People who have lost a left hand at the wrist need a replacement that can hold a cup, pinch a key and carry a bag. Laboratories want the same hand for robot arms. We need an adult-size, five-finger bionic hand, driven by motors and commanded by a host in the arm over CAN, RS485 or short-range radio.

The hand must keep its grip when the power goes off. It must also know its pose at switch-on, without a homing move. It is used daily in dry surroundings, indoors and out, and isn't washed. A clinic or laboratory must be able to change one finger with hand tools.

This is a premium product: mass and grip come before cost. The maker is a small mechatronics firm that assembles and tests in house. It can call on printers, foundries, moulders, sheet-metal and machine shops, gear and spring makers, and board assemblers.

| Need | Target or limit |
|---|---|
| Movement | six driven axes, fifteen joints |
| Wrist face to middle fingertip | 205 mm |
| Palm width | 95 mm at most |
| Mass | 480 g |
| Force at each finger's pad | 10 N |
| Force at the thumb's pad | 12 N |
| Handle hung in four fingers | 80 N |
| Knuckle travel | at least 70° |
| Thumb swing, from beside the palm to opposite the fingers | at least 80° |
| Empty hand, open to fist | 2 s at most |
| Supply | 7.4 V, 3 A at most (22 W) |
| Arm | 49 mm across; 40 mm tubular spigot, 8 mm long, with a V-groove and a notch for a 3 mm pin |
| Host's plug | M8 x 1, eight contacts, through the spigot |
| Volume | 200 left hands a year |

The designer's answer:

Heights z run from the wrist face to the fingertips, x toward the thumb, y from the back toward the palm.

**1. What 10 N at a fingertip asks of the knuckle**

Six drives must move fifteen joints, so each finger has one motor for three joints. The middle finger is the worst case, with joints 49 and 26.5 mm apart and the pad's load 18 mm further out. In a straight finger the mid joint turns 0.94 times as fast as the knuckle and the tip joint 0.68 times. The drive therefore has to supply 10 × (93.5 + 0.94 × 44.5 + 0.68 × 18) = 1.48 N m.

**2. Links rather than cords**

Two crossed links tie each finger's joints together. The long link carries 10 × (44.5 + 0.73 × 18) / 4.9 = 118 N. A cord could do this, but 0.5 mm of creep on that 4.9 mm lever would drop the pad by (44.5 + 0.73 × 18) × 0.5 / 4.9 = 5.9 mm. A 1.5 mm strip of stainless spring steel sees 118 / ((4.2 − 2.03) × 1.5) = 36 MPa at its eye. Springs at the knuckle and in the tip press the finger open, as a grip does, and keep the play on one side.

**3. A screw that holds without power**

A worm wheel at the knuckle is the obvious self-locking drive. The finger's root is rounded to a 7 mm radius about the knuckle's axis, so the wheel could be about 14 mm across, with 1.48 N m / 7 mm = 211 N on its teeth. An M4 x 0.7 lead screw spreads its load over at least five turns of a bronze nut, and its 3.6° lead angle locks at a friction of about 0.1.

- **Lever:** the nut pulls a bronze link on a 7.3 mm crank. The effective lever is 6.3 mm in a straight finger and 4.0 mm at 80°.
- **Need:** 1.48 N m / 6.3 mm = 235 N, or an estimated 300 N with friction and springs.
- **Supply:** a 12 mm brushless motor gives 2.4 mN m/A × 1.3 A × 35 (gearhead) × 1.5 (spur pair) × 2π / 0.7 mm × 24 % efficiency = 350 N. At 1.5 A it gives 400 N.
- **Bearings:** a ball thrust bearing takes the pull, and a collar on a bronze bush takes the push.
- **Thin sections:** the screw's 1.5 mm neck sees 400 / 1.77 = 226 MPa, so it is tempered 420 stainless. The push link's lower eye sees 400 / ((4.6 − 2.53) × 2.5) = 77 MPa.

A 12 mm rod magnet on the nut passes a linear Hall sensor. It is longer than the 9.2 mm stroke, so every position has its own signal at switch-on.

**4. Four drives in a palm that narrows to the wrist**

With the motor in line, the little finger's drive would reach 43.5 + 10.5 + 26 = 80 mm below its knuckle, to z = 17.5. Four 12 mm motors at the 18.4 mm finger pitch are 67 mm wide, but the palm is only 55 mm wide at z = 21. The spur pair folds the motor back beside the screw. This leaves the lower palm free for the thumb's swing motor.

**5. A thumb that swings and bends**

A fifth screw drive doesn't fit beside the index finger's, where at most about 6 mm of palm is left. It rides in the thumb's base, and its leads have to cross the swing axis.

- **Bend:** 12 N at the pad needs 12 × (58.4 + 0.78 × 22) = 0.91 N m. The shortest lever, 3.6 mm at full bend, gives 350 × 3.6 = 1.26 N m.
- **Swing:** a crank would lose leverage toward both ends of 90°, and a worm keeps it constant. The worm drive gives 3.12 mN m × 35 × 40 × 26 % = 1.1 N m. A 12 N side load needs 0.94 N m with the thumb as it rests, and 1.16 N m with it fully opened, 97 mm from the axis. That is more than the rated torque and needs the 1.5 A peak, which gives 1.3 N m.

**6. Bending at the wrist**

A milled 7075 frame carries the four finger drives and the swing gear. Each finger with its drive is one unit on four M2 screws, so it can be changed alone. The frame's bulkhead runs on as a slanted rib into the main board's post, and carries bending past the swing motor's window.

With the handle on the first segments, 80 N acts at their far end at worst: 80 × 141.5 = 11.3 N m at the foot. Three M3 screws, 6.25 mm from the foot's edge, take about 600 N each, or 120 MPa. At the window's lower edge the bulkhead alone sees 80 × 122.5 / (4.5 × 12.5² / 6) = 84 MPa, and 7075 yields at about 500 MPa. The wrist plug's 40 mm socket takes the spigot. A dowel clocks it, and three cone-point screws on the groove's flank draw the faces together.

**7. Closing the palm round a swinging thumb**

The palm cover has to pass the swing gear after that is fitted, so its thumb side is open. A separate strip, bonded to the back cover, closes the rim there. Three screws from the palm side hold both covers.

**8. Power and leads**

A squeeze at 1.3 A in a 2 ohm winding draws 1.3² × 2 / 7.4 = 0.46 A, or 2.8 A for six. At 1.5 A the six would need 3.6 A, so the controller shares out the 3 A. Two 1.5 A contacts serve each pole of the M8 plug.

One main board lies behind the motors, and each drive has one keyed plug at its edge. The thumb's eleven cores run in a 2.5 mm jacket, close by the swing axis, to a clip on the frame. The fingers carry no wires.

**9. Making 200 a year**

No first-segment half is needed more than 400 times a year, so casting dies would not pay.

- **Milled 7075:** frame, drive housings, knuckle brackets, gearcase, thumb bracket and carrier. Bores that must line up are cut in one set-up.
- **Milled 6061:** back cover and first-segment halves, split lengthwise so that cutters reach the link's slot. The wrist plug is turned, then milled.
- **Nylon powder printing, PA12:** middle segments, tips, palm cover, rim strip and thumb base shells. Their inner tunnels and free forms need no tools. Holes for joint pins and bushes are reamed.
- **Laser cut, eyes reamed:** steel and bronze links.
- **Turned or hobbed:** screws, nuts, bushes, shafts, worm and gears.
- **Moulded:** ribbed rubber pads, bonded on.
- **Bought:** gear motors, bearings, dowels, keys, magnets, screws and the M8 plug.

**10. Order of assembly**

1. Fit the swing motor and its sensor to the frame, then the finished swing gear with the thumb's bracket.
2. Build each finger on its drive and screw it to the frame.
3. Add the wrist plug, then the main board.
4. Build the thumb on its carrier, fit it and clip its cable.
5. Fit the palm cover, then close the thumb's base shells.
6. Bond the rim strip into the back cover, fit that and calibrate the end positions.

For service, three screws release the back cover and open up the board and its plugs.

**11. Check against the brief**

| Target | Verdict |
|---|---|
| Six axes, fifteen joints | Met: 4 + 2 drives, 4 × 3 + 3 joints |
| Length 205 mm | Met: 103.5 + 49 + 26.5 + 26 = 205 mm |
| Palm width 95 mm | Met: 82.5 mm |
| Mass 480 g | Missed: about 528 g estimated, of which the six gear motors are 83 g. Before release the hand must lose 48 g, first from its milled frame, drive housings and shells, and still carry the 80 N handle, or the buyer must agree to the higher mass. The model doesn't have this 48 g saving yet |
| 10 N at the fingers | Straight: 350 N against an estimated 300 N. To be tested there and through the curl |
| 12 N at the thumb | Bend has margin before friction; swing needs its peak torque when fully open. To be tested |
| 80 N handle | On the first segments: 20 × 49 / 4.0 = 245 N per screw, under the 400 N peak. To be tested further out |
| Knuckle 70°, swing 80° | Met: 80° and 90° |
| Fist in 2 s | 9.2 mm at 6.5 mm/s is 1.4 s unloaded; to be tested |
| 7.4 V, 3 A | The controller must share out the current, as six drives at their peak would need 3.6 A; to be tested |
| Grip without power | Screws and worm lock by friction; to be tested under vibration |
| Pose at switch-on | Sensors on all six axes; to be tested |
| Arm and plug | Nominal sizes agree: 49 mm collar, 40 mm socket 8 mm deep, 3 mm dowel, M8 x 1 plug with eight contacts. The socket's fit on the spigot has to be set before release, and the cone-point screws tested at the wrist face's 80 × 152.5 = 12.2 N m |
| CAN, RS485, radio | Both buses run through the host's plug; radio to be tested, as the board lies under aluminium |
| Dry daily use | To be tested: the finger joints are open and unsealed |
| One finger changed by hand tools | Met: four screws, once the covers, the thumb's base shells and the main board are off |
| Cost at 200 a year | Not costed |

Grip force is judged from motor current through a drive that loses three quarters of its power, so the hand's sense of touch is coarse. Whether it can hold a cup without crushing it, and pinch a key, is still to be tested.

design.py (build123d, millimetres) builds the pieces and their assembly, and ends with product, the parts list, where each made piece names the folder of its shop programs. Its other words: bodies: what moves as one, the first standing still; joins: how the copies of a body hold; joints: a tree, each at 0 in the pose drawn; loops: pins that close a linkage; couples: gears, screws, belts and cables; springs: their two ends; cables: drawn only; order: each copy with the way it comes from, and how far; show: about six seconds of the product at work; stands: false if it is held, hung or bolted down; mounted: what a wall, door or bench holds; carries: the load of its use; yearly: how many are made in a year; spec: the ratings, loads, sizes and flows of such a product; drives: what moves each axis; tools: tool points with their payload. Part 1 of 3:

FILE: design.py
"""Five-finger bionic hand, left: six driven axes, fifteen joints."""

import math
from bisect import bisect
from collections import namedtuple
from functools import cache
from itertools import accumulate

from build123d import *


# ---- Hand: z to the fingertips, x to the thumb, y from the back to the palm
PALM_X = 1.4  # the palm's middle lies toward the thumb
FINGER_PITCH = 18.4
KNUCKLE_Y = -5
Size = namedtuple("Size", "first arch window screw middle fork tip")
SIZES = {
    "short": Size(first=42, arch=19.6, window=33, screw=31, middle=22, fork=17.2, tip="small"),
    "medium": Size(first=46.5, arch=22.6, window=38.3, screw=33.6, middle=24.5, fork=18.7, tip="large"),
    "long": Size(first=49, arch=22.6, window=42.2, screw=33.8, middle=26.5, fork=19, tip="large"),
}
LUG_ROOM_Y = {"short": -2.3, "medium": -1.6, "long": -1.6}  # back wall of the room for the tip's lugs, from the joints' line
TIP_LENGTH, TIP_WIDTH = {"small": 22.5, "large": 26}, {"small": 13.2, "large": 14.6}
Finger = namedtuple("Finger", "name size x z")
FINGERS = [
    Finger(name, size, PALM_X + (i - 1.5) * FINGER_PITCH, z)
    for i, (name, size, z) in enumerate([("little", "short", 97.5), ("ring", "medium", 101.5), ("middle", "long", 103.5), ("index", "medium", 101.5)])
]
CURL = 80
VOLTS, AMPS = 7.4, 3

# ---- Finger linkage, (y, z) from the knuckle's axis
RUN, PRESS, BOND = 0.03, 0.03, 0.02  # off a shaft that runs, onto one that is pressed, room for retaining compound
NYLON_PRESS, LEAD_IN = 0.08, 0.3
PIN, KNURL = 2, 2.1  # pin, and its knurl where it sits in nylon
PIVOT, CRANK_PIN, CLEVIS_PIN = 3, 3, 2.5
ANCHOR = (-3.6, 7)  # long link on the knuckle bracket
CRANK = (6.4, 3.6)  # push link on the first segment
JOINT_Y = -2.3  # mid and tip joints
PULL = (5.6, 4.4)  # long link on the middle segment, from the mid joint
STAY = (-2.4, 3.9)  # short link on the first segment, from the mid joint
TIP_PULL = (5.6, 1.6)  # short link on the tip, from the tip joint
LINK_T, LINK_SLOT, PUSH_T, PUSH_SLOT, THUMB_PUSH_T, THUMB_SLIT = 1.5, 1.9, 2.5, 2.7, 2, 2.2
# Thickness; bore and radius of the lower and of the upper eye; half width; how far it bows, and where along its length; how far below the upper eye the shank ends
Link = namedtuple("Link", "t bores eyes half bow at neck", defaults=(4.4,))
LINKS = {
    "long": Link(LINK_T, (PIN + RUN, PIN + RUN), (2.1, 2.1), 1.4, 0, 0.5), "short": Link(LINK_T, (PIN, PIN + RUN), (1.9, 1.9), 1.1, 1.3, 0.24),
    "coupler": Link(LINK_T, (PIN + RUN, PIN + RUN), (2.1, 2.1), 1.4, 1.5, 0.6), "push": Link(PUSH_T, (CLEVIS_PIN + RUN, CRANK_PIN + RUN), (2.3, 2.7), 1.4, 0, 0.5, neck=3.7),
    "thumb push": Link(THUMB_PUSH_T, (CLEVIS_PIN + RUN, CRANK_PIN + RUN), (2.3, 2.55), 1.6, 0, 0.5),
}
PUSH_LENGTH = 12.5
FORK, TONGUE, TONGUE_SLOT, TONGUE_R = 7.4, 6.9, 2, 3.1
ROOT_GAP, CRANK_BOSS = 12.6, 2.6
KNUCKLE_W, KNUCKLE_GAP, KNUCKLE_TOP, KNUCKLE_SLIT_Z = 12.2, 3.2, 11, -3.6
# Bronze bushes: bore, seat, length, and how much larger they are than their seat. Those of the mid and tip joints bridge the tongue's slot
Bush = namedtuple("Bush", "bore d length tight")
BUSHES = {"pivot": Bush(PIVOT, 4.5, 3.6, PRESS), "joint": Bush(PIN, 4, TONGUE, NYLON_PRESS), "pull": Bush(PIN + BOND, 4, (TONGUE - TONGUE_SLOT) / 2, NYLON_PRESS),
          "tip": Bush(PIN + RUN, 3, TONGUE, NYLON_PRESS), "screw": Bush(3, 5.5, 2, PRESS)}
SHELL_SCREW_Y, SHELL_SEAT, SHELL_POCKET = 4.8, 3.4, 4.6
HEAD_SLOT, HEAD_SLOT_DEPTH = 0.4, 0.45
JOINT_SEAT, STAY_SEAT, PIVOT_SEAT = 5.7, 5, 8.2  # where the heads of screws and pins bear
FAR_SEAT = {"joint": 1.1, "stay": 0.7}  # how far the journal of a pin screw goes into the far cheek before its thread begins
RIB_START, RIB_PITCH, RIB_HIGH = 2.4, 1.3, 0.3
RIM_EDGE, SEAM_EDGE = 0.3, 0.25  # chamfers on the rims of the metal pieces, and on each side of a seam

# ---- Springs that open a digit as a grip does, and so keep the play of every pin and of the screw on one side
# Round the knuckle's pivot, from the bracket's web to the crank's boss: 19 N mm in a straight finger, 38 in a fist
COIL_WIRE, COIL_R, COIL_PITCH, COIL_TURNS, COIL_PRELOAD, LEG_BEND, LEG_L = 0.7, 3.7, 0.75, 7, 80, 1.2, (1.9, 2.9)
COIL_POCKET, WEB_Y = (7, 4.8, -4.4), LEG_BEND - COIL_WIRE / 2  # width, half height and floor; the face that the fixed leg bears on
# In each tip, from a horn on its link to a pin under the pad: 12 N mm at the joint, 40 in a fist. Its lower hook is long and narrow
TIP_WIRE, TIP_SPRING_D, TIP_COILS, TIP_SPRING_FREE = 0.55, 4, 12, 12
HORN_ANGLE, HORN_R, HOOK_HOLE, SPRING_MOUTH, HOOK_PIN, HOOK_SPAN = 160, 1, 1, 4.4, 1.5, 15.6
PAD_KEY_W = 6.1
TIP_SPRING_L = HOOK_SPAN - HORN_R - HOOK_PIN / 2 - 0.3
HORNS = {"finger": (2.9, 98), "thumb": (4.6, 104)}  # the horn's reach from the link's pin, and the spring's lean

# ---- Screw drive, from the knuckle's axis
SCREW_Y, MOTOR_Y = 6, -4
DRIVE_W, DRIVE_FACE = 13.4, 11
FOOT_TOP, DRIVE_TOP, MOTOR_FACE, DRIVE_BOTTOM = -10, -20, -39, -43.1
SCREW_D, SCREW_LEAD, SCREW_LENGTH, JOURNAL = 4, 0.7, 14.8, 3
COLLAR_D, COLLAR_T = 5.6, 0.8  # bears on the bronze bush when the screw is pushed; the thrust bearing takes its pull
NUT_D, NUT_UP, NUT_DOWN, NUT_SLOT, NUT_SLOT_Z, NUT_THREAD = 6, 2.6, 17.9, 2.6, -2.6, 15.3  # the tap goes three pitches past the screw's deepest full thread
NUT_Z = CRANK[1] - math.sqrt(PUSH_LENGTH**2 - (SCREW_Y - CRANK[0]) ** 2)
KEY, KEY_L, KEY_FLOOR, KEY_Z, KEY_PLAY = 2, 6, 2.35, -14.5, 0.06  # a parallel key, DIN 6885, bonded into its seat, takes the screw's torque from the nut into the housing
MAGNET_D, MAGNET_L, MAGNET_AT, MAGNET_Z = 2, 12, (3.15, -1.2), -17.7  # longer than the stroke, so that the sensor always lies between its poles
GROOVE_D, GROOVE_END = 2.5, -36.3
BUSH_TOP, THRUST_TOP, GEAR_TOP, GEAR_W = -37.2, -40, -43.5, 3
SMALL_BEARING, THRUST_BEARING, WORM_BEARING = (4, 9, 2.5), (3, 8, 3.5), (6, 10, 2.5)
MODULE, PINION_TEETH, GEAR_TEETH, BACKLASH = 0.4, 20, 30, 0.04
MOTOR_D, MOTOR_L, MOTOR_PILOT, MOTOR_HOLES, SHAFT_D, SHAFT_L, SHAFT_FLAT, FLAT_START = 12, 26, 5, 9, 3, 10.5, 1, 4.3
SPUR = {"pinion": (PINION_TEETH, GEAR_W + 0.3, 2.9), "gear": (GEAR_TEETH, GEAR_W, 0)}  # teeth, width, length of the hub
HUB_D, HUB_SCREW_Z = 6.8, -1.4
PINION_Z = MOTOR_FACE - FLAT_START - SPUR["pinion"][1]  # it stops on the end of the shaft's flat
MOTOR_GRIP, HOUSING_Y = 2.2, MOTOR_Y + MOTOR_D / 2 + 0.2
MOUNT_X, MOUNT_Z = 4.8, (-13.5, -29.5)
FOOT_DOWELS, DOWEL_L = [(-4.7, 9), (4.7, 9)], 6
SIDE_Z, SIDE_PITCH = -27.3, 11
SENSOR_T, SENSOR_OUTLINE, SENSOR_AT = 0.8, (-8.5, 2.4, 16.4), (0, 1.3)

# ---- Thumb: swing axis, then the base in its own plane
SWING_X, SWING_Y, SWING_OUT, SWING = 22, 14, 20, 90
BEND_R, BEND_Z, BASE_LEAN, BEND_POSE, BEND = 59.3, 73.3, 34, 9, (-15, 50)  # the bend's range is counted from the pose as drawn
THUMB_ANCHOR, THUMB_CRANK = (-6.2, 2.6), (4.3, 2.5)
THUMB_JOINT, THUMB_PULL, THUMB_TIP = (-3, 36.4), (9, -0.3), 32
THUMB_SCREWS = ((5, 15), (5, 21))
THUMB_DOWEL, THUMB_PIVOT_L, THUMB_CRANK_L, PIVOT_EDGE = (-6, 19), 13.2, 13, 0.2
THUMB_RIB_PITCH = 1.9
CARRIER_T, PLATE_T = 9, 2.4
SPINE_Y, SPINE_X, SPINE_END = (12.7, 14.2), (-8, 0), -46.5  # stiffens the plate against side loads on the thumb
SLIT_SAW, SLIT_PATH = 50, ((-4, 21.4), (14.1, 11.5))  # the slit runs on down the palm side
DRIVE_LEAN, DRIVE_DROP, THUMB_NUT_Z = 8, 1.5, -14.1
IN_BASE = Rot(DRIVE_LEAN, 0, 0) * Pos(0, 0, -DRIVE_DROP)  # the drive's frame in the base's
PLATE_X = -DRIVE_W / 2 - PLATE_T
BASE_W, BASE_WALL = 22, 1.2
BASE_SEAT = {"top": -7.8, "inner": -9.4, "lower": PLATE_X, "upper": PLATE_X, "outer": PLATE_X}
BASE_SCREWS = {"upper": (15.1, -53.3), "outer": (4.4, -54), "inner": (14, -58.3), "lower": (8.5, -61.3), "top": (13.9, -17)}
CARRIER_PINS = ((12.1, -53.5), (7.4, -53.8))  # dowels that take the thumb's torque into the bracket
LOOP_EXIT = ((3.9, -62), (0.5, -0.87))
# Outline of the base: y, z, corner radius, and how far the side that follows rolls in
BASE_OUTLINE = [(-9.5, -8.2, 1.5, 2), (-9.9, -31, 70, 3.5), (-6.6, -49.8, 8, 2), (3.4, -65.4, 3, 1.5), (9, -65.4, 4, 0.8), (16.9, -59.2, 9, 0.8), (25, -47.1, 7, 5),
                (21.2, -19.5, 22, 4.5), (16.2, -10.8, 6, 1), (3, -10.6, 30, 1)]
BASE_ROLL = [(0, 0), (0.35, 0.03), (0.62, 0.16), (0.82, 0.4), (0.94, 0.7), (1, 1)]
ARM_Z = (23.7, 28.8, 42.4, 46.4)
ARM_THROAT = 12.6

# ---- Swing gear
WORM_MODULE, WORM_D, WHEEL_TEETH, WHEEL_W, WHEEL_BACKLASH = 0.5, 8, 40, 3.4, 0.06
WORM_Y, WORM_Z = SWING_Y - (WORM_D + WORM_MODULE * WHEEL_TEETH) / 2, 37.2
WORM_X, WORM_THREAD, WORM_CHAMFER, WORM_END, WORM_SET = 8, (17.5, 26.4), 1.2, 26.9, 12.4
BULKHEAD, WORM_BOX = (4.5, 9), 6.1
GEARCASE_R, GEARCASE_ROOM, GEARCASE_Z, GEARCASE_WALL, CAP_D, CAP_FLANGE = 11.8, 10.8, (29, 42.2), 2.5, 22, 0.7
GEARCASE_EARS, EAR_T = [(-9.5, 3.9), (-9.5, -3.9), (3.6, 8.2)], 2
SWING_D, SWING_BUSH, FLANGE_T = 5, 7, 0.5
SWING_FLATS, SWING_TOP, SWING_MAGNET = 3.5, 47.8, (2.5, 1.5)
ARM_SCREWS = ((ARM_Z[0] + ARM_Z[1]) / 2, (ARM_Z[2] + ARM_Z[3]) / 2)
WHEEL_HUB, WHEEL_PIN_Z, SPRING_PIN = 9, 33.7, 1.5
SWING_SENSOR = (SWING_X, 49)
WORM_LEAD, WHEEL_HELIX = math.pi * WORM_MODULE, math.degrees(math.atan(WORM_MODULE / WORM_D))
WHEEL_Z, GEARCASE_END = GEARCASE_Z[0] + GEARCASE_WALL + FLANGE_T + 0.05, WORM_END + SMALL_BEARING[2] + 0.8

# ---- Palm: rows of z, x from, x to, depth, fullness
BACK_ROWS = [(-12, -24.5, 24.5, 24.5, 2), (3, -24.5, 24.5, 24.5, 2), (11, -24.5, 24.5, 24.5, 2), (16, -25.3, 25.5, 24.4, 2.02), (21, -27, 27.3, 24.3, 2.08),
             (26, -28.8, 29.6, 24.15, 2.17), (35, -31.8, 33.2, 23.8, 2.38), (50, -35.4, 37.4, 23.3, 2.82), (69, -38, 40.4, 22.3, 3.3), (88, -39, 42, 20.4, 3.7),
             (108, -39.2, 42.2, 17.6, 4)]
PALM_ROWS = [(11.2, -24.7, 24.8, 24.7, 2), (16, -25.6, 25.9, 24, 2.05), (21, -27.2, 27.6, 22.6, 2.2), (26, -29.4, 30.2, 21, 2.5), (35, -33, 34, 19, 3.1),
             (50, -36.5, 38, 17.2, 4), (69, -38.4, 41, 15.6, 4.6), (88, -39.5, 42.7, 14.2, 5), (102.8, -39.6, 42.9, 13.4, 5)]  # depths
BACK_WALL, PALM_WALL = 1, 1.5
BOSS_TOP, BOSS_TAPER, BOSS_FOOT = 2.3, 0.05, 3.2
OPENING_Z, STRIP_Y = (23.2, 48.6), 6
LAP_Z, LAP_Y, LAP_T, LAP_GLUE = ((14, 28), (37, OPENING_Z[1] - 0.2)), (-7, 2), 1.5, 0.1  # the rim strip's tongues, one below the gearcase and one from beside its upper half upward
ARCH_Z = (102.5, 106.6)
WRIST_D, PLUG_D, SOCKET_D, SOCKET_DEPTH, COLLAR_TOP, PLUG_TOP = 49, 46.8, 40, 8, 11, 12
WRIST_HOLE, WRIST_HOLE_Z, PLUG_SHOULDER = 3.2, 3.8, 0.1
WRIST_WAYS, WRIST_DOWEL_X, WRIST_SCREW_IN = (0, 120, 240), -17.6, 0.7
HOST_Y = -10.5
PLUG_POCKETS = [[(-19, 10, 2.2), (19, 10, 2.2), (8, 20.4, 8), (-8, 20.4, 8)], *([(6.4 * s, -5.6, 2.2), (6.4 * s, -21.4, 2.2), (15.6 * s, -15, 8), (21.4 * s, -5.6, 2.2)] for s in (1, -1))]
FRAME_Y, FRAME_T, POST_Y, FOOT_Z, FOOT_X = KNUCKLE_Y + DRIVE_FACE, 2.5, -4, (11, 19), 16
FRAME_BACK = FRAME_Y + FRAME_T
POST_HALF, BRACE_Z = 2.9, (48, 51)  # half a post's length; where the bulkhead's two faces turn toward the board's post, at 45 degrees
FOOT_Y, FOOT_SCREWS = (POST_Y + FRAME_BACK) / 2, (-7.5, 0, 7.5)
COVER_SCREWS, COVER_SEAT = [(-12.6, 16.8), (12.6, 16.8), (PALM_X, 85)], 10.5
BOARD_Y, BOARD_T, BOARD_Z, BOARD_W = -16, 1.2, (22, 80), (30, 44)
BOARD_NOTCH, BOARD_STEP = (6, 27), (19, 29.5, 42.5)  # they bring the host's and the thumb's socket to an edge
BOARD_SCREWS = [(PALM_X, 60), (PALM_X - 9, 25), (PALM_X + 9, 25)]
# The thumb's cable passes close by the swing axis, through a window in the palm cover, to a clip on the frame's foot
LOOP_D, LOOP_GRIP, CLIP_R, CLIP_W, CLIP_T, CLIP_SCREW_Z = 2.5, 2.3, 2.1, 4.4, 1.4, 13.9
CLIP_AT, LOOP_WINDOW_X = (FOOT_X + CLIP_R, -1, 20.1), 16
# Sockets on the main board: pins, the mouth on the board, the way it faces, side (1 toward the back cover)
Socket = namedtuple("Socket", "pins at way side")
SOCKETS = {"little": Socket(11, (-21, 72), (-1, 0), 1), "ring": Socket(11, (-9.2, 79), (0, 1), 1), "middle": Socket(11, (9.2, 79), (0, 1), 1), "index": Socket(11, (21, 72), (1, 0), 1),
           "swing": Socket(11, (-21, 48.5), (-1, 0), -1), "thumb": Socket(11, (18, 36), (1, 0), -1), "host": Socket(10, (0, 28), (0, -1), -1)}
SENSOR_SOCKET, SOCKET_MOUTH = Socket(3, (-7.5, 0), (-1, 0), 1), 1

# Metric screws: pitch, clearance hole, socket head's diameter and height, key
THREADS = {1.6: (0.35, 1.8, 3, 1.6, 1.5), 2: (0.4, 2.2, 3.8, 2, 1.5), 3: (0.5, 3.4, 5.5, 3, 2.5), 4: (0.7, 4.5, 7, 4, 3), 8: (1, 9, 13, 8, 6)}

X, Y, Z = Vector(1, 0, 0), Vector(0, 1, 0), Vector(0, 0, 1)
CUT, KEEP = Mode.SUBTRACT, Mode.INTERSECT
LYING = Plane(origin=(0, 0, 0), x_dir=Z, z_dir=Y)  # rows run along z, across x, high in y
ON_EDGE = Plane(origin=(0, 0, 0), x_dir=Z, z_dir=X)  # rows run along z, across y, high in x

# kind: drill, ream, bore, tap, flat (flat-bottomed) or point (with the drill's point); seat: a counterbore whose floor is at "at"; lead: the mouth's chamfer
Bore = namedtuple("Bore", "at along d depth kind seat lead", defaults=("drill", 0, 0))


# ================================================================ drawing helpers
def turned(point, angle):
    a = math.radians(angle)
    return (point[0] * math.cos(a) - point[1] * math.sin(a), point[0] * math.sin(a) + point[1] * math.cos(a))


def plus(a, b):
    return (a[0] + b[0], a[1] + b[1])


def outline(corners):
    """A face through corners (a, b) or (a, b, radius)."""
    points, runs = [Vector(c[0], c[1]) for c in corners], []
    for i, c in enumerate(corners):
        here = points[i]
        back, on = (points[i - 1] - here).normalized(), (points[(i + 1) % len(points)] - here).normalized()
        radius, half = c[2] if len(c) > 2 else 0, math.radians(back.get_angle(on)) / 2
        reach = radius / math.tan(half)
        runs.append((here + back * reach, here + (back + on).normalized() * (radius / math.sin(half) - radius), here + on * reach) if radius else (here,))
    edges = []
    for run, following in zip(runs, runs[1:] + runs[:1]):
        edges += [Edge.make_three_point_arc(*run)] if len(run) > 1 else []
        edges += [Edge.make_line(run[-1], following[0])] if (run[-1] - following[0]).length > 1e-6 else []
    return Face(Wire(edges))


def belt(wheels):
    """The face inside a belt that runs anticlockwise round wheels (a, b, radius); a negative radius presses it in."""
    spans = []
    for (x0, y0, r0), (x1, y1, r1) in zip(wheels, wheels[1:] + wheels[:1]):
        normal = math.atan2(y1 - y0, x1 - x0) - math.acos((r0 - r1) / math.hypot(x1 - x0, y1 - y0))
        spans.append(normal)
    rim = lambda wheel, a: Vector(wheel[0] + wheel[2] * math.cos(a), wheel[1] + wheel[2] * math.sin(a))
    edges = []
    for i, wheel in enumerate(wheels):
        start, end = spans[i - 1], spans[i]
        sweep = (end - start) % math.tau if wheel[2] > 0 else -((start - end) % math.tau)
        edges += [Edge.make_three_point_arc(rim(wheel, start), rim(wheel, start + sweep / 2), rim(wheel, end)), Edge.make_line(rim(wheel, end), rim(wheels[(i + 1) % len(wheels)], end))]
    return Face(Wire(edges))


def disc(at, radius):
    return Face(Wire.make_circle(radius, Plane(origin=(*at, 0))))


def panel(a0, a1, b0, b1, radius=0):
    return outline([(a0, b0, radius), (a1, b0, radius), (a1, b1, radius), (a0, b1, radius)])


def hexagon(across):
    return outline([turned((across / math.sqrt(3), 0), 60 * k) for k in range(6)])


def along_x(face, x0, x1, mode=Mode.ADD, frame=Location()):
    """Extrudes a face drawn in (y, z)."""
    extrude(frame * Plane.YZ.offset(x0).location * face, x1 - x0, dir=(frame * Plane.YZ.location).z_axis.direction, mode=mode)


def along_y(face, y0, y1, mode=Mode.ADD):
    """Extrudes a face drawn in (x, z)."""
    extrude(Plane.XZ.offset(-y0) * face, y1 - y0, dir=Y, mode=mode)


def along_z(face, z0, z1, mode=Mode.ADD):
    """Extrudes a face drawn in (x, y)."""
    extrude(Plane.XY.offset(z0) * face, z1 - z0, dir=Z, mode=mode)


def spun(corners, place=Location(), mode=Mode.ADD):
    """Revolves a half section (radius, z)."""
    revolve(place * Plane.XZ.location * outline(corners), place.z_axis, mode=mode)


def pointing(at, way):
    return Plane(origin=at, z_dir=way).location


def edge_at(builder, at):
    return builder.edges().sort_by(lambda edge: (edge.center() - Vector(at)).length).first


def seam_edges(builder):
    """Where a half shell's skin meets its parting face, x = 0."""
    outside = builder.faces().filter_by(GeomType.BSPLINE).sort_by(SortBy.AREA).last
    return outside.edges().filter_by(lambda edge: abs(edge.center().X) < 0.001)


def bore(holes):
    for h in holes:
        r, tip = h.d / 2, [(0, h.depth + 0.3 * h.d * (h.kind == "point"))]
        mouth = [(0, -12), (h.seat / 2, -12), (h.seat / 2, 0)] if h.seat else [(0, -0.2), (r + h.lead, -0.2)]
        mouth += [(r + h.lead, 0), (r, h.lead)] if h.lead else [(r, 0)] if h.seat else []
        if h.kind == "tap":  # the pilot runs on under the thread
            pitch = THREADS[h.d][0]
            tip = [(r - pitch / 2, h.depth), (r - pitch / 2, h.depth + 1.6 * pitch), (0, h.depth + 1.6 * pitch)]
        spun([*mouth, (r, h.depth), *tip], pointing(h.at, h.along), CUT)


def section(x, y0, y1, z0, z1, n, mid, side, spans=12):
    """The outline across X at x: y0 to y1 wide at height mid, z0 to z1 high. n: 2 an ellipse, 6 nearly square."""
    y, half, edges = (y0 + y1) / 2, (y1 - y0) / 2, []
    for high in (z1 - mid, z0 - mid):
        turns = [k * math.pi / 400 for k in range(401)]
        rise = [abs(math.sin(t)) ** (2 / n) if 0 < k < 400 else 0 for k, t in enumerate(turns)]
        fine = [Vector(x, y + half * math.copysign(abs(math.cos(t)) ** (2 / n), math.cos(t)), mid + high * r) for t, r in zip(turns, rise)]
        run = [0, *accumulate((b - a).length for a, b in zip(fine, fine[1:]))]
        spots = [(bisect(run, s := run[-1] * k / spans) - 1, s) for k in range(1, spans)]
        points = [fine[0], *(fine[i] + (fine[i + 1] - fine[i]) * ((s - run[i]) / (run[i + 1] - run[i])) for i, s in spots), fine[-1]]
        ways = [Vector(0, 0, way * high).normalized() * (run[-1] / spans) for way in (1, -1)]
        edges.append(Edge.make_spline(points, ways, parameters=list(range(spans + 1)), scale=False))
    return Wire([edges[side < 0], Edge.make_line((x, y0, mid), (x, y1, mid))] if side else edges)


def even(rows, count):
    """Rows at even steps, on curves that pass through the given ones and never overshoot them."""
    steps = [math.hypot(b[0] - a[0], max(abs(v - u) for u, v in zip(a[1:5], b[1:5]))) for a, b in zip(rows, rows[1:])]
    rates = [[(v - u) / h for u, v in zip(a, b)] for a, b, h in zip(rows, rows[1:], steps)]
    slopes = [rates[0], *([2 * p * q / (p + q) if p * q > 0 else 0 for p, q in zip(a, b)] for a, b in zip(rates, rates[1:])), rates[-1]]
    out = []
    for i in range(count):
        s, k = i * sum(steps) / (count - 1), 0
        while k < len(steps) - 1 and s > steps[k]:
            s, k = s - steps[k], k + 1
        t, h = s / steps[k], steps[k]
        out.append([(1 + 2 * t) * (1 - t) ** 2 * a + t * (1 - t) ** 2 * h * p + t * t * (3 - 2 * t) * b + t * t * (t - 1) * h * q
                    for a, b, p, q in zip(rows[k], rows[k + 1], slopes[k], slopes[k + 1])])
    return out


def skin(rows, at, side=0, count=12, spans=12):
    """A smooth solid through rows (along, across from, across to, high from, high to, fullness, widest line); side keeps one half."""
    return Solid.make_loft([at * section(*row, side, spans) for row in even(rows, count)])


def gear_face(module, teeth, backlash, shift=0):
    """Involute teeth of 20 degrees, the first one on +x; shift is how far the cutter stays out."""
    pitch = module * teeth / 2
    base, tip, root = pitch * math.cos(math.radians(20)), pitch + module, pitch - 1.25 * module + shift
    involute = lambda r: math.tan(a := math.acos(min(base / r, 1))) - a
    half = lambda r: (math.pi * module / 2 - backlash + 2 * shift * math.tan(math.radians(20))) / (2 * pitch) + involute(pitch) - involute(r)
    polar = lambda r, a: Vector(r * math.cos(a), r * math.sin(a))
    radii = [root + (tip - root) * k / 5 for k in range(6)]
    edges = []
    for k in range(teeth):
        a, step = k * math.tau / teeth, math.tau / teeth
        edges += [Edge.make_spline([polar(r, a - half(r)) for r in radii]),
                  Edge.make_three_point_arc(polar(tip, a - half(tip)), polar(tip, a), polar(tip, a + half(tip))),
                  Edge.make_spline([polar(r, a + half(r)) for r in radii[::-1]]),
                  Edge.make_three_point_arc(polar(root, a + half(root)), polar(root, a + step / 2), polar(root, a + step - half(root)))]
    return Face(Wire(edges))


# ================================================================ fingers
def magnet_groove(way, depth):
    return Bore((*plus((0, SCREW_Y), MAGNET_AT), DRIVE_TOP), way, GROOVE_D, depth, "flat")


def knuckle_holes():
    w = KNUCKLE_W / 2
    return [Bore((w, 0, 0), -X, BUSHES["pivot"].d, KNUCKLE_W, "ream", lead=LEAD_IN), Bore((w, *ANCHOR), -X, PIN + BOND, KNUCKLE_W, "ream", lead=LEAD_IN),
            magnet_groove(Z, NUT_Z + MAGNET_Z + MAGNET_L + 0.5 - DRIVE_TOP), Bore((0, SCREW_Y, DRIVE_TOP), Z, NUT_D + 0.2, FOOT_TOP - DRIVE_TOP + 3.2, "flat", lead=LEAD_IN),
            *(Bore((*at, DRIVE_TOP), Z, PIN + BOND, DOWEL_L / 2 + 0.4, "ream", lead=LEAD_IN) for at in FOOT_DOWELS),
            *(Bore((s * MOUNT_X, DRIVE_FACE, MOUNT_Z[0]), -Y, 2, 4.2, "tap", lead=0.1) for s in (1, -1))]


def make_knuckle_bracket(drilled=True):
    wide, high, floor = COIL_POCKET
    with BuildPart() as bracket:
        cheeks = [(-6, KNUCKLE_TOP, 2.5), (-6, -5, 4), (-1.5, -12.2, 2), (2.2, -12.2, 1.5), (2.2, DRIVE_TOP), (DRIVE_FACE, DRIVE_TOP), (DRIVE_FACE, FOOT_TOP, 0.5),
                  (6.5, FOOT_TOP, 1.5), (4.8, -8.7, 1.5), (WEB_Y, -8.7, 1.5), (WEB_Y, -4.2, 1.5), (4.1, -1.6, 3), (4.1, 1.4, 3), (2.3, 3.6, 1.5), (2.3, KNUCKLE_TOP, 2.5)]
        along_x(outline(cheeks), -KNUCKLE_W / 2, KNUCKLE_W / 2)
        chamfer(bracket.faces().filter_by(Plane.YZ).edges(), RIM_EDGE)
        for foot in (outline(cheeks) & panel(-10, 15, DRIVE_TOP, FOOT_TOP)).faces():
            along_x(foot, -DRIVE_W / 2, DRIVE_W / 2)
        along_x(disc((SCREW_Y, NUT_Z), CLEVIS_PIN / 2 + 0.3), -DRIVE_W / 2, DRIVE_W / 2, CUT)  # lets the clevis pin in
        along_x(panel(-10, 15, KNUCKLE_SLIT_Z, 15), -KNUCKLE_GAP / 2, KNUCKLE_GAP / 2, CUT)
        along_y(panel(-wide / 2, wide / 2, -high, high, 1.5), floor, DRIVE_FACE, CUT)  # room for the spring
        bore(knuckle_holes() if drilled else [])
    return bracket.part


def coil_ends():
    """The knuckle spring's wound angle, and each leg's x and the angle at which it leaves the coil: the fixed leg, then the one under the crank's boss."""
    moving = math.degrees(math.atan2(CRANK[1], CRANK[0]) - math.asin((CRANK_BOSS + COIL_WIRE / 2 - LEG_BEND) / math.hypot(*CRANK)))
    wound = 360 * COIL_TURNS + 270 - moving
    return wound, [(COIL_PITCH * wound / 720, -90), (-COIL_PITCH * wound / 720, moving)]


def leg_points(k):
    """Leg k of the knuckle spring: where it leaves the coil, the middle and the end of its bend, and its tip."""
    (x, angle), side, out = coil_ends()[1][k], (1, -1)[k], COIL_R + LEG_BEND
    flat = [(COIL_R, 0), plus((out, 0), turned((-LEG_BEND, 0), -45 * side)), (out, side * LEG_BEND), (out + LEG_L[k], side * LEG_BEND)]
    return [Vector(x, *turned(point, angle)) for point in flat]


def make_knuckle_spring():
    half = coil_ends()[1][0][0] + COIL_WIRE / 2
    with BuildPart() as spring:
        along_x(disc((0, 0), COIL_R + COIL_WIRE / 2) - disc((0, 0), COIL_R - COIL_WIRE / 2), -half, half)
        for k in range(2):
            root, middle, knee, tip = leg_points(k)
            path = Wire([Edge.make_line(tip, knee), Edge.make_three_point_arc(knee, middle, root)])
            sweep(Plane(origin=tip, z_dir=knee - tip) * disc((0, 0), COIL_WIRE / 2 - 0.005), path)
    return spring.part


def bush_section(kind):
    """The end at z = 0 goes in first."""
    bush = BUSHES[kind]
    r, outside = bush.bore / 2, (bush.d + bush.tight) / 2
    return [(r, 0), (outside - 0.2, 0), (outside, LEAD_IN), (outside, bush.length), (r + 0.15, bush.length), (r, bush.length - 0.15)]


def make_bush(kind):
    with BuildPart() as bush:
        spun(bush_section(kind))
    return bush.part


def shell_screws(size):
    return [(-SHELL_SCREW_Y, SIZES[size].screw), (SHELL_SCREW_Y, SIZES[size].screw - 10.5)]


def far_seat(kind, at, d):
    """In the far cheek of a fork: the plain seat of a pin screw's journal, and the thread behind it."""
    return [Bore((-FORK / 2, *at), -X, PIN, FAR_SEAT[kind], "flat", lead=0.15), Bore((-FORK / 2 - FAR_SEAT[kind], *at), -X, d, 3.6 - FAR_SEAT[kind], "tap")]


def first_holes(size, side):
    """side 1 takes the heads of the screws, side -1 their threads."""
    joint = (JOINT_Y, SIZES[size].first)
    stay, out = plus(joint, STAY), X * side
    crank = Bore((side * PUSH_SLOT / 2, *CRANK), out, CRANK_PIN, 4.1, "ream", lead=LEAD_IN)
    if side > 0:
        return [crank, Bore((PIVOT_SEAT, 0, 0), -X, PIVOT, 2.2, "ream", 4.8), Bore((JOINT_SEAT, *joint), -X, PIN, 2.2, "ream", 3.5),
                Bore((STAY_SEAT, *stay), -X, PIN, 1.5, "ream", 2.8), *(Bore((SHELL_SEAT, *at), -X, 1.8, SHELL_SEAT + 0.2, seat=3.5) for at in shell_screws(size))]
    return [crank, Bore((-ROOT_GAP / 2, 0, 0), out, PIVOT - 0.5, 2.5, "ream", lead=0.15), *far_seat("joint", joint, 1.6), *far_seat("stay", stay, 2),
            *(Bore((0, *at), out, 1.6, 3.2, "tap", lead=0.1) for at in shell_screws(size))]


def make_first_shell(size, side, drilled=True):
    s, gap = SIZES[size], ROOT_GAP / 2
    rows = [(-9, 8.5, 8.6, 3.2), (2, 8.5, 8.6, 3.2), (12, 7.95, 8.3, 3.1), (22, 7.45, 7.8, 2.8), (s.first - 11, 7.15, 7.3, 2.4), (s.first - 2, 7.25, 7.3, 2.7), (s.first + 7, 7.25, 7.3, 3)]
    slope = math.degrees(math.atan2(s.arch - 17.4, 10))
    with BuildPart() as shell:
        add(skin([(z, -deep, deep, -wide, wide, n, 0) for z, wide, deep, n in rows], ON_EDGE, side))
        # Room for the knuckle: a sloping ceiling behind, a round arch toward the palm
        ceiling = Pos(0, 2, 17.4) * Rot(-slope, 0, 0) * Plane.XZ.offset(-12).location * panel(-gap, gap, -40, 0, 3.5)
        extrude(ceiling, 40, dir=Vector(0, *turned((-1, 0), -slope)), mode=CUT)
        along_y(outline([(-gap, -12), (gap, -12), (gap, 16.3, gap - 0.3), (-gap, 16.3, gap - 0.3)]), -12, 12, CUT)
        # Window of the mid joint's fork; its rim and the arch's are chamfered on the back of the finger
        along_y(panel(-FORK / 2, FORK / 2, s.window, 70, FORK / 2 - 0.2), -10, 10, CUT)
        for rim in ((side * FORK / 2, -6.7, s.first + 1), (side * gap, -6.9, 3)):
            chamfer(edge_at(shell, rim), RIM_EDGE)
        along_x(belt([(0, 0, 7), (1.6, 5.6, 7), (8.6, s.first - 6, 1), (1.5, s.first + 3, 3), (-5.4, s.first + 4.4, 1.6), (-8.5, s.first - 2, 1), (-8.5, 12, 1)]), -10, 10, KEEP)
        along_x(disc(CRANK, CRANK_BOSS), *sorted((side * PUSH_SLOT / 2, side * (gap + 0.1))))
        # The fork is deeper on the palm side, where the tongue folds in
        along_x(outline([(JOINT_Y - 1.2, s.first), (JOINT_Y - 1.2, s.first - 8.8, 2.2), (9, s.first - 11), (9, s.first)]), -FORK / 2, FORK / 2, CUT)
        along_x(outline([(-6.8, 14), (2.2, 14), (2.2, s.first - 21, 8), (5.8, s.first - 4), (-2.4, s.first - 4), (-2.4, 28, 4), (-6.8, s.arch + 0.4, 2)]), -LINK_SLOT / 2, LINK_SLOT / 2, CUT)
        along_x(belt([(-1.6, s.arch + 2.9, 3.2), (1.5, s.first - 15.6, 3.2)]), -SHELL_POCKET, SHELL_POCKET, CUT)
        chamfer(seam_edges(shell), SEAM_EDGE)
        bore(first_holes(size, side) if drilled else [])
    return shell.part


def middle_holes(size):
    return [*(Bore((TONGUE / 2, *at), -X, BUSHES[kind].d, TONGUE, "ream", lead=0.15) for kind, at in (("joint", (0, 0)), ("pull", PULL))), Bore((7, 0, SIZES[size].middle), -X, PIN, 14, "ream")]


def make_middle_segment(size, drilled=True):
    """Origin on the mid joint."""
    s, top = SIZES[size], SIZES[size].middle
    rows = [(6, 7.1, 7), (10.5, 7.1, 7), (top - 7, 6.5, 6.6), (top, 6.8, 6.6), (top + 4, 6.8, 6.5)]
    with BuildPart() as segment:
        add(skin([(z, -wide, wide, -JOINT_Y - deep, -JOINT_Y + deep, 2.6, -JOINT_Y) for z, wide, deep in rows], LYING, count=8))
        along_x(outline([(-6, 7), (0.5, 10.2, 10), (10, 12.8), (10, top - 6.5), (2.8, top + 2.8, 3), (-3.4, top + 2.8, 2), (-6, top - 1)]), -10, 10, KEEP)
        tongue = belt([(0, 0, TONGUE_R), (*PULL, TONGUE_R + 0.2), (7.6, 12.6, 1), (-2.9, 9.6, 1.5), (*plus(STAY, (-1.5, 0.9)), -3)])
        along_x(tongue, -TONGUE / 2, TONGUE / 2)
        along_y(panel(-FORK / 2, FORK / 2, s.fork, 40, FORK / 2 - 0.2), -10, 12, CUT)
        along_x(outline([(LUG_ROOM_Y[size], top), (LUG_ROOM_Y[size], top - 8.5, 1.5), (10, top - 8.5), (10, top)]), -FORK / 2, FORK / 2, CUT)
        tunnel = [(-7, -4), (10, -4), (10, 7.6), (4.2, 7.6), (6.6, top - 4), (-1.7, top - 4), (-3.9, 9.4), (-7, 9.4)]
        along_x(outline(tunnel), -TONGUE_SLOT / 2, TONGUE_SLOT / 2, CUT)
        bore(middle_holes(size) if drilled else [])
    return segment.part


def tip_rows(size):
    """Sections of a fingertip or the thumb's tip, from its joint: z, half width, back, pad side, widest line."""
    if size == "thumb":
        rows = [(1, 7.2, -4.9, 10.4, 2), (9, 7.5, -5.2, 11.4, 1.6), (16, 7.5, -5.5, 11.2, 1), (22, 7, -5.2, 9.4, 0.2), (27, 5.8, -4.6, 6.2, -0.8), (30.4, 4.2, -4.1, 2.4, -1.4),
                (THUMB_TIP, 2.4, -3.5, -0.4, -1.9)]
    else:
        end, half = TIP_LENGTH[size], TIP_WIDTH[size] / 2
        rows = [(3, half, -4.4, 8.8, 2), (6.5, half, -4.4, 8.8, 2), (end / 2, half - 0.6, -4.3, 9, 1.8), (end - 7, half - 1.1, -3.9, 8.4, 1.4), (end - 3, half - 2.3, -3.3, 6.4, 1),
                (end - 0.8, half - 3.6, -2.5, 3.9, 0.6), (end, 2, -1.4, 1.9, 0.3)]
    return [(z, -wide, wide, back, front, 2.4, mid) for z, wide, back, front, mid in rows]


@cache
def tip_skin(size):
    return skin(tip_rows(size), LYING, count=14)


def pad_seat(size):
    """The pad's flat back, its lower end there and on the gripping side, and the far end of the key that it sits on."""
    return (-2.6, 11, 10.4, THUMB_TIP - 8) if size == "thumb" else (-0.6, 10, 9.2, 20.6)


def pad_key(size):
    """It houses the tip's spring, and the pad on its flanks keeps the spring's pin in"""
    y, _, _, high = pad_seat(size)
    half, (top, back) = PAD_KEY_W / 2, (6.6, 0.4) if size == "thumb" else (5, 1.2)
    return Solid.make_loft([Plane.XZ.offset(-level) * panel(-half - grow, half + grow, 6.6, high - short, half + grow - 0.3).outer_wire() for level, grow, short in ((top, 0, back), (y - 1, 0.3, 0))])


@cache
def pad_room(size):
    y, low, front, _ = pad_seat(size)
    return Solid.extrude(Plane.YZ.offset(-12) * outline([(y, low, 2), (13, front), (13, 40), (y, 40)]), X * 24) - pad_key(size)


def tip_pull(size):
    return THUMB_PULL if size == "thumb" else TIP_PULL


def hooks(size):
    """Where a tip's spring hangs, from the tip joint: on the horn of the link, and on its pin."""
    reach, lean = HORNS["thumb" if size == "thumb" else "finger"]
    horn = plus(tip_pull(size), turned((reach, 0), HORN_ANGLE))
    return horn, plus(horn, turned((HOOK_SPAN, 0), lean))


def along_spring(size):
    """Origin on the horn's hole, z toward the pin."""
    (y0, z0), (y1, z1) = hooks(size)
    return Plane(origin=(0, y0, z0), x_dir=X, z_dir=(0, y1 - y0, z1 - z0)).location


def make_tip_spring():
    return make_ring(TIP_SPRING_D - 2 * TIP_WIRE, TIP_SPRING_D, 0, TIP_SPRING_L)


def tip_holes(size):
    return [Bore((TONGUE / 2, 0, 0), -X, BUSHES["tip"].d, TONGUE, "ream", lead=0.15), Bore((TONGUE / 2, *tip_pull(size)), -X, PIN, TONGUE, "ream", lead=LEAD_IN),
            Bore((4, *hooks(size)[1]), -X, HOOK_PIN, 8)]


def make_tip(size, drilled=True):
    """Origin on the tip joint."""
    mouth, room = SPRING_MOUTH / 2, TIP_SPRING_D / 2 + 0.35
    with BuildPart() as tip:
        add(tip_skin(size))
        if size == "thumb":
            along_x(outline([(-7, 3.4), (-1, 4.4), (9, 9), (13, 9), (13, 0), (-7, 0)]), -10, 10, CUT)
            lugs, slot = belt([(0, 0, 2.9), (*THUMB_PULL, 2.3), (8.2, 9.4, 1.6), (-1.9, 6, 1.6)]), [(3, -5), (14, -5), (14, 6.4), (3, 2.6)]
        else:
            along_x(outline([(-6, 4), (10, 8.4), (10, 0), (-6, 0)]), -10, 10, CUT)
            lugs, slot = belt([(0, 0, 2.9), (*TIP_PULL, 2.7), (7, 8.2, 1.1), (-2.4, 5.4, 1.3)]), [(-6, -5), (10, -5), (10, 6), (2, 6), (-1, 2.8), (-6, 4.2)]
        along_x(lugs, -TONGUE / 2, TONGUE / 2)
        along_x(outline(slot), -TONGUE_SLOT / 2, TONGUE_SLOT / 2, CUT)
        add(pad_room(size), mode=CUT)
        # Room for the spring, and the mouth between the lugs by which it goes in
        spun([(0, -6), (mouth, -6), (mouth, 0), (room, 0.6), (room, HOOK_SPAN + 1.5, 1.8), (0, HOOK_SPAN + 1.5)], along_spring(size), CUT)
        bore(tip_holes(size) if drilled else [])
    return tip.part


def make_pad(size):
    rows, end = even(tip_rows(size), 200), tip_rows(size)[-1][0]
    pitch, count = (THUMB_RIB_PITCH, 8) if size == "thumb" else (RIB_PITCH, 6)
    with BuildPart() as pad:
        add(tip_skin(size))
        add(pad_room(size), mode=KEEP)
        for k in range(count):
            rings = []
            for shift, rise in ((-0.42, -0.2), (0, RIB_HIGH), (0.42, -0.2)):
                z = end - RIB_START - k * pitch + shift * pitch
                _, _, wide, _, front, n, mid = min(rows, key=lambda row: abs(row[0] - z))
                rings.append(LYING * section(z, 0.15 - wide - rise, wide + rise - 0.15, -9, front + rise, n, mid, 1))
            add(Solid.make_loft(rings) - pad_key(size))
    return pad.part


def link_ends(kind, size=None):
    """The pins of a link where it lies in its digit."""
    if kind == "long":
        return ANCHOR, plus((JOINT_Y, SIZES[size].first), PULL)
    if kind == "short":
        return STAY, plus((0, SIZES[size].middle), TIP_PULL)
    if kind == "push":
        return (SCREW_Y, NUT_Z), CRANK
    if kind == "thumb push":
        return turned((SCREW_Y, THUMB_NUT_Z - DRIVE_DROP), DRIVE_LEAN), turned(THUMB_CRANK, -BEND_POSE)
    return THUMB_ANCHOR, turned(plus(THUMB_JOINT, THUMB_PULL), -BEND_POSE)


def link_horn(kind, size=None):
    """The hole for the tip's spring, in the link's own plane."""
    (y0, z0), (y1, z1) = link_ends(kind, size)
    reach, turn = (HORNS["finger"][0], 0) if kind == "short" else (HORNS["thumb"][0], -BEND_POSE)
    return plus((math.hypot(y1 - y0, z1 - z0), 0), turned((reach, 0), HORN_ANGLE + turn - math.degrees(math.atan2(z1 - z0, y1 - y0))))


def link_holes(kind, size=None):
    link, length = LINKS[kind], math.dist(*link_ends(kind, size))
    eyes = [Bore((x, 0, link.t), -Z, d, link.t, "ream", lead=0.1) for x, d in zip((0, length), link.bores)]
    return eyes + ([Bore((*link_horn(kind, size), link.t), -Z, HOOK_HOLE, link.t)] if link.bow else [])


def make_link(kind, size=None, drilled=True):
    """Flat, from its lower pin along x; +y is the back of the hand. The bowed ones carry a tip's spring."""
    length, (t, _, (lower, upper), half, bow, at, neck) = math.dist(*link_ends(kind, size)), LINKS[kind]
    with BuildPart() as link:
        if bow:
            along_z(belt([(0, 0, lower), (length * at, bow - half - 5, -5), (length, 0, upper), (length * at, bow, half)]), 0, t)
            along_z(belt([(length, 0, 1.4), (*link_horn(kind, size), HORN_R)]), 0, t)
        else:
            along_z(belt([(0, 0, lower), (4, -half - 3, -3), (length - neck, -half - 3, -3), (length, 0, upper), (length - neck, half + 3, -3), (4, half + 3, -3)]), 0, t)
        bore(link_holes(kind, size) if drilled else [])
    return link.part


def pin_section(kind):
    """Headed pins: origin under the head, shank toward -z."""
    if kind == "knuckle":
        r, end, step = (PIVOT - RUN) / 2, (PIVOT - 0.5 + PRESS) / 2, -PIVOT_SEAT - ROOT_GAP / 2
        return [(0, 0.9), (2, 0.9), (2.25, 0.65), (2.25, 0), (r, 0), (r, step), (end, step), (end, step - 1.9), (end - 0.15, step - 2.1), (0, step - 2.1)]
    r = (PIN - RUN) / 2
    if kind == "joint":
        step, end = -JOINT_SEAT - FORK / 2 - FAR_SEAT[kind], -12.8
        return [(0, 1.2), (1.4, 1.2), (1.6, 1), (1.6, 0), (r, 0), (r, step), (0.58, step), (0.58, step - 0.7), (0.8, step - 0.7), (0.8, end + 0.2), (0.6, end), (0, end)]
    step, end = -STAY_SEAT - FORK / 2 - FAR_SEAT[kind], -11.2
    return [(0, 0.9), (1.15, 0.9), (1.3, 0.75), (1.3, 0), (r, 0), (r, step), (r, end + LEAD_IN), (r - LEAD_IN, end), (0, end)]


def make_pin(kind):
    with BuildPart() as pin:
        spun(pin_section(kind))
        if kind in FAR_SEAT:
            top = pin_section(kind)[0][1]
            along_z(panel(-PIN, PIN, -HEAD_SLOT / 2, HEAD_SLOT / 2), top - HEAD_SLOT_DEPTH, top, CUT)
    return pin.part


# ================================================================ screw drive
def housing_holes():
    w = DRIVE_W / 2
    return [magnet_groove(-Z, DRIVE_TOP - GROOVE_END), Bore((0, SCREW_Y, DRIVE_TOP), -Z, NUT_D, DRIVE_TOP - BUSH_TOP, "ream", lead=LEAD_IN),
            Bore((0, SCREW_Y, BUSH_TOP), -Z, BUSHES["screw"].d, BUSHES["screw"].length, "ream"), *(Bore((*at, DRIVE_TOP), -Z, PIN, DOWEL_L / 2, "ream", lead=LEAD_IN) for at in FOOT_DOWELS),
            Bore((0, SCREW_Y, DRIVE_BOTTOM), Z, JOURNAL + 0.5, 4.2), Bore((0, SCREW_Y, DRIVE_BOTTOM), Z, THRUST_BEARING[1] + 0.1, THRUST_TOP - DRIVE_BOTTOM, "flat", lead=LEAD_IN),
            Bore((0, MOTOR_Y, MOTOR_FACE), -Z, MOTOR_PILOT, MOTOR_FACE - DRIVE_BOTTOM, "ream"),
            *(Bore((s * MOTOR_HOLES / 2, MOTOR_Y, MOTOR_FACE - MOTOR_GRIP), Z, 1.8, MOTOR_GRIP, seat=3.2) for s in (1, -1)),
            *(Bore((s * MOUNT_X, DRIVE_FACE, MOUNT_Z[1]), -Y, 2, 4.2, "tap", lead=0.1) for s in (1, -1)),
            *(Bore((w, SCREW_Y, SIDE_Z + s * SIDE_PITCH / 2), -X, 2, DRIVE_W, "tap") for s in (1, -1))]


def keyway():
    """In the housing's face, (x, z), with a lead-in at its mouth."""
    half, mouth = (KEY + KEY_PLAY) / 2, (KEY + KEY_PLAY) / 2 + LEAD_IN
    return outline([(-mouth, DRIVE_TOP), (-half, DRIVE_TOP - 2 * LEAD_IN), (-half, GROOVE_END, 1), (half, GROOVE_END, 1), (half, DRIVE_TOP - 2 * LEAD_IN), (mouth, DRIVE_TOP)])


def make_drive_housing(drilled=True):
    w = DRIVE_W / 2
    with BuildPart() as housing:
        along_z(outline([(-w, DRIVE_FACE, 0.5), (-w, MOTOR_Y - w, w), (w, MOTOR_Y - w, w), (w, DRIVE_FACE, 0.5)]), DRIVE_BOTTOM, MOTOR_FACE)
        along_z(outline([(-w, DRIVE_FACE, 0.5), (-w, HOUSING_Y, 2.2), (w, HOUSING_Y, 2.2), (w, DRIVE_FACE, 0.5)]), MOTOR_FACE, DRIVE_TOP)
        along_y(keyway(), SCREW_Y, DRIVE_FACE, CUT)
        bore(housing_holes() if drilled else [])
    return housing.part


def lead_screw_section():
    """Origin under the collar."""
    r, journal, collar, neck, gear = SCREW_D / 2, (JOURNAL - RUN) / 2, COLLAR_D / 2, COLLAR_T + 1.2, GEAR_TOP - BUSH_TOP
    return [(0, SCREW_LENGTH), (r - 0.5, SCREW_LENGTH), (r, SCREW_LENGTH - 0.5), (r, neck), (1.55, neck), (1.55, COLLAR_T), (collar, COLLAR_T), (collar, 0), (journal, 0),
            (journal, gear - 1.9), (journal - 0.2, gear - 2.1), (0.75, gear - 2.1), (0.75, gear - 3.2), (1, gear - 3.2), (1, gear - 4.85), (0.75, gear - 5.1), (0, gear - 5.1)]


def gear_flat():
    """The ends of the flat that the gear slides on, so that its nut sets the end play."""
    return lead_screw_section()[11][1], GEAR_TOP - BUSH_TOP + 0.3


def make_lead_screw():
    with BuildPart() as screw:
        spun(lead_screw_section())
        along_z(panel(SHAFT_FLAT, JOURNAL, -JOURNAL, JOURNAL), *gear_flat(), CUT)
    return screw.part

def nut_section():
    """Origin on the clevis pin."""
    r = (NUT_D - RUN) / 2
    return [(0, NUT_UP), (r - 0.3, NUT_UP), (r, NUT_UP - 0.3), (r, 0.3 - NUT_DOWN), (r - 0.3, -NUT_DOWN), (0, -NUT_DOWN)]


def nut_holes():
    return [Bore((0, 0, -NUT_DOWN), Z, SCREW_D, NUT_THREAD, "tap"), Bore((NUT_D / 2, 0, 0), -X, CLEVIS_PIN + BOND, NUT_D, "ream", lead=LEAD_IN)]


def key_face():
    return belt([(0, s * (KEY_L - KEY) / 2, KEY / 2) for s in (1, -1)])


def make_nut(drilled=True):
    with BuildPart() as nut:
        spun(nut_section())
        along_x(panel(-5, 5, NUT_SLOT_Z, 5), -NUT_SLOT / 2, NUT_SLOT / 2, CUT)
        along_y(Pos(0, KEY_Z) * key_face(), KEY_FLOOR, NUT_D, CUT)
        r, top = MAGNET_D / 2, MAGNET_Z + MAGNET_L
        spun([(0, -NUT_DOWN), (r, -NUT_DOWN), (r, top + r, r - 0.01), (0, top + r)], Pos(*MAGNET_AT), CUT)
        bore(nut_holes() if drilled else [])
    return nut.part


def shaft_bore():
    """Slides on the motor's shaft or the lead screw, with its flat."""
    return (disc((0, 0), (SHAFT_D + BOND) / 2) & panel(-SHAFT_D, SHAFT_FLAT + BOND / 2, -SHAFT_D, SHAFT_D)).face()


def hub_hole():
    return Bore((HUB_D / 2, 0, HUB_SCREW_Z), -X, 2, HUB_D / 2 - SHAFT_FLAT + 0.1, "tap")


def make_spur(kind):
    """The pinion's set screw frees it, and with it the motor's screws."""
    teeth, width, hub = SPUR[kind]
    with BuildPart() as gear:
        along_z(gear_face(MODULE, teeth, BACKLASH), 0, width)
        if hub:
            along_z(disc((0, 0), HUB_D / 2), -hub, 0)
            bore([hub_hole()])
        along_z(shaft_bore(), -hub, width, CUT)
        mouth = SHAFT_D / 2 + LEAD_IN
        spun([(0, width - mouth), (mouth, width), (0, width)], mode=CUT)
    return gear.part


def sensor_holes():
    return [(0, s * SIDE_PITCH / 2) for s in (1, -1)]


def make_sensor_board():
    x0, x1, length = SENSOR_OUTLINE
    with BuildPart() as board:
        along_z(panel(x0, x1, -length / 2, length / 2, 1), 0, SENSOR_T)
        bore([Bore((*at, SENSOR_T), -Z, 2.2, 2) for at in sensor_holes()])
    return board.part


# ================================================================ thumb
def in_base(y, z):
    return turned((y, z - DRIVE_DROP), DRIVE_LEAN)


def on_bracket(at):
    return plus((-BEND_R, BEND_Z), turned(at, BASE_LEAN))


def carrier_seat(radius):
    """Where the carrier's plate and the bracket's pad meet: round three screws, and clear of the fourth"""
    return [(*BASE_SCREWS[name], r) for name, r in (("upper", radius), ("outer", radius), ("lower", radius), ("inner", -2.5))]


def carrier_holes():
    t = CARRIER_T / 2
    return [Bore((-t, 0, 0), X, BUSHES["pivot"].d, CARRIER_T, "ream", lead=LEAD_IN), Bore((-t, *THUMB_ANCHOR), X, PIN + BOND, CARRIER_T, "ream", lead=LEAD_IN),
            Bore((0, *in_base(SCREW_Y, DRIVE_TOP)), Vector(0, *turned((0, 1), DRIVE_LEAN)), NUT_D + 0.4, 10.3, "point", lead=LEAD_IN),
            *(Bore((PLATE_X, *in_base(SCREW_Y, SIDE_Z + s * SIDE_PITCH / 2)), X, 2.2, PLATE_T, lead=1.15) for s in (1, -1)),
            *(Bore((PLATE_X, *BASE_SCREWS[name]), X, 2.2, PLATE_T) for name in ("upper", "outer", "lower")), Bore((-DRIVE_W / 2, *BASE_SCREWS["top"]), X, 2.2, DRIVE_W / 2 + t),
            *(Bore((PLATE_X, *at), X, PIN + BOND, PLATE_T, "ream") for at in CARRIER_PINS)]


def make_carrier(drilled=True):
    """Origin on the bend axis, z along the base."""
    t, w = CARRIER_T / 2, DRIVE_W / 2
    top = in_base(0, -11.3)[1]
    with BuildPart() as carrier:
        along_x(outline([(-8, top), (8.6, top), (8.2, 7.2, 7.4), (-4.5, 7.2, 5), (-9.2, 4.6, 2.6)]), -t, t)
        chamfer(carrier.faces().filter_by(Plane.YZ).edges().filter_by(lambda edge: edge.center().Z > top + 1), RIM_EDGE)
        # Shoulder round the nut and side plate beside the drive
        along_x(outline([(2.2, -10), (2.2, DRIVE_TOP), (13.6, DRIVE_TOP, 1), (13.6, -15.4, 2), (10, -13), (6, -11.4), (6, -10)]), -t, t, frame=IN_BASE)
        along_x(outline([(2.2, -13), (2.2, DRIVE_TOP), (13.6, DRIVE_TOP, 1), (13.6, -15.4, 2), (10, -13)]), -w, -t, frame=IN_BASE)
        plate = [(-3.5, -13, 3), (-3.5, -30), (-6, -47, 6), (-6, -54.6, 2.6), (9.6, -54.8, 2), (13.3, -46, 6), (13.3, -21.6, 1.5), (7.6, -21.2, 2), (7.6, -13, 1)]
        along_x(outline(plate), PLATE_X, -w, frame=IN_BASE)
        along_x(belt(carrier_seat(1.9)), PLATE_X, -w)
        (inside, outside), root = SPINE_Y, DRIVE_TOP + 1
        along_x(outline([(inside - 3, root), (inside - 3, DRIVE_TOP), (inside, DRIVE_TOP, 1.3), (inside, SPINE_END), (outside, SPINE_END), (outside, root, 0.8)]), -w, SPINE_X[1], frame=IN_BASE)
        along_x(panel(*SPINE_Y, SPINE_END, DRIVE_TOP - 2), SPINE_X[0], -w, frame=IN_BASE)
        groove = SCREW_Y + MAGNET_AT[1]
        along_x(panel(groove - 1.5, groove + 1.5, DRIVE_TOP - 3, DRIVE_TOP + 2.6, 1.3), MAGNET_AT[0] - GROOVE_D / 2, t, CUT, IN_BASE)  # for the nut's magnet
        along_x(belt([(*at, SLIT_SAW / 2) for at in SLIT_PATH]), -THUMB_SLIT / 2, THUMB_SLIT / 2, CUT)
        along_x(crank_window(), -t, t, CUT)
        bore(carrier_holes() if drilled else [])
    return carrier.part


def crank_window():
    with BuildSketch() as window:
        SlotArc(Edge.make_three_point_arc(*(turned(THUMB_CRANK, -BEND_POSE - a) for a in (BEND[0] - 2, sum(BEND) / 2, BEND[1] + 2))), CRANK_PIN + 0.5)
    return window.sketch.face()


def base_skin(wall):
    """The thumb's base, from x = 0 outward; with a wall, the room inside it."""
    wires = []
    for height, roll in BASE_ROLL:
        lines = []
        for (y0, z0, _, inset), (y1, z1, *_) in zip(BASE_OUTLINE, BASE_OUTLINE[1:] + BASE_OUTLINE[:1]):
            normal = Vector(z0 - z1, y1 - y0).normalized()
            lines.append((normal, normal.dot(Vector(y0, z0)) + inset * roll + wall))
        corners = []
        for (a, p), (b, q), corner in zip(lines[-1:] + lines, lines, BASE_OUTLINE):
            det = a.X * b.Y - a.Y * b.X
            corners.append(((p * b.Y - q * a.Y) / det, (a.X * q - b.X * p) / det, corner[2] * (1 - 0.3 * roll - 0.3 * wall)))
        wires.append(Plane.YZ.offset(height * (BASE_W / 2 - wall) if height or not wall else -0.5) * outline(corners).outer_wire())
    return Solid.make_loft(wires)


def make_base_shell(side):
    """side -1 lies toward the back of the hand and takes the screws' heads."""
    t, w = CARRIER_T / 2, BASE_W / 2
    span = lambda a, b: sorted((side * a, side * b))
    flip = lambda solid: solid if side > 0 else solid.mirror(Plane.YZ)
    with BuildPart() as shell:
        add(flip(base_skin(0)))
        add(flip(base_skin(BASE_WALL)), mode=CUT)
        along_x(panel(-8.4, 11.2, -14, 0), *span(-1, t + 0.25), CUT)
        along_x(outline([(7.2, -67), (30, -67), (30, -49), (20.6, -46.2), (7.2, -60)]), *span(-1, t + 0.25), CUT)
        grip = LOOP_GRIP / 2  # the halves hold the cable's jacket, and let it out by a bell mouth
        spun([(0, 0), (grip, 0), (grip, 3.4, 3), (grip + 1.6, 5.6), (0, 5.6)], pointing((0, *LOOP_EXIT[0]), (0, *LOOP_EXIT[1])), CUT)
        if side > 0:
            for name in ("top", "lower"):
                along_x(disc(BASE_SCREWS[name], 2.6), t, w - 0.9)
                bore([Bore((t, *BASE_SCREWS[name]), X, 3, 4.6)])  # heat-set insert
        else:
            for name, x in (("top", -DRIVE_W / 2), ("inner", -t)):
                along_x(disc(BASE_SCREWS[name], 2.8 if name == "top" else 2.2), 0.9 - w, x)
                bore([Bore((BASE_SEAT[name], *BASE_SCREWS[name]), X, 2.3, 5, seat=4.2 if name == "top" else 3.9)])
            bore([Bore((-w, *BASE_SCREWS[name]), X, 4.2, w - DRIVE_W / 2 + 0.3) for name in ("upper", "outer", "lower")])
    return shell.part
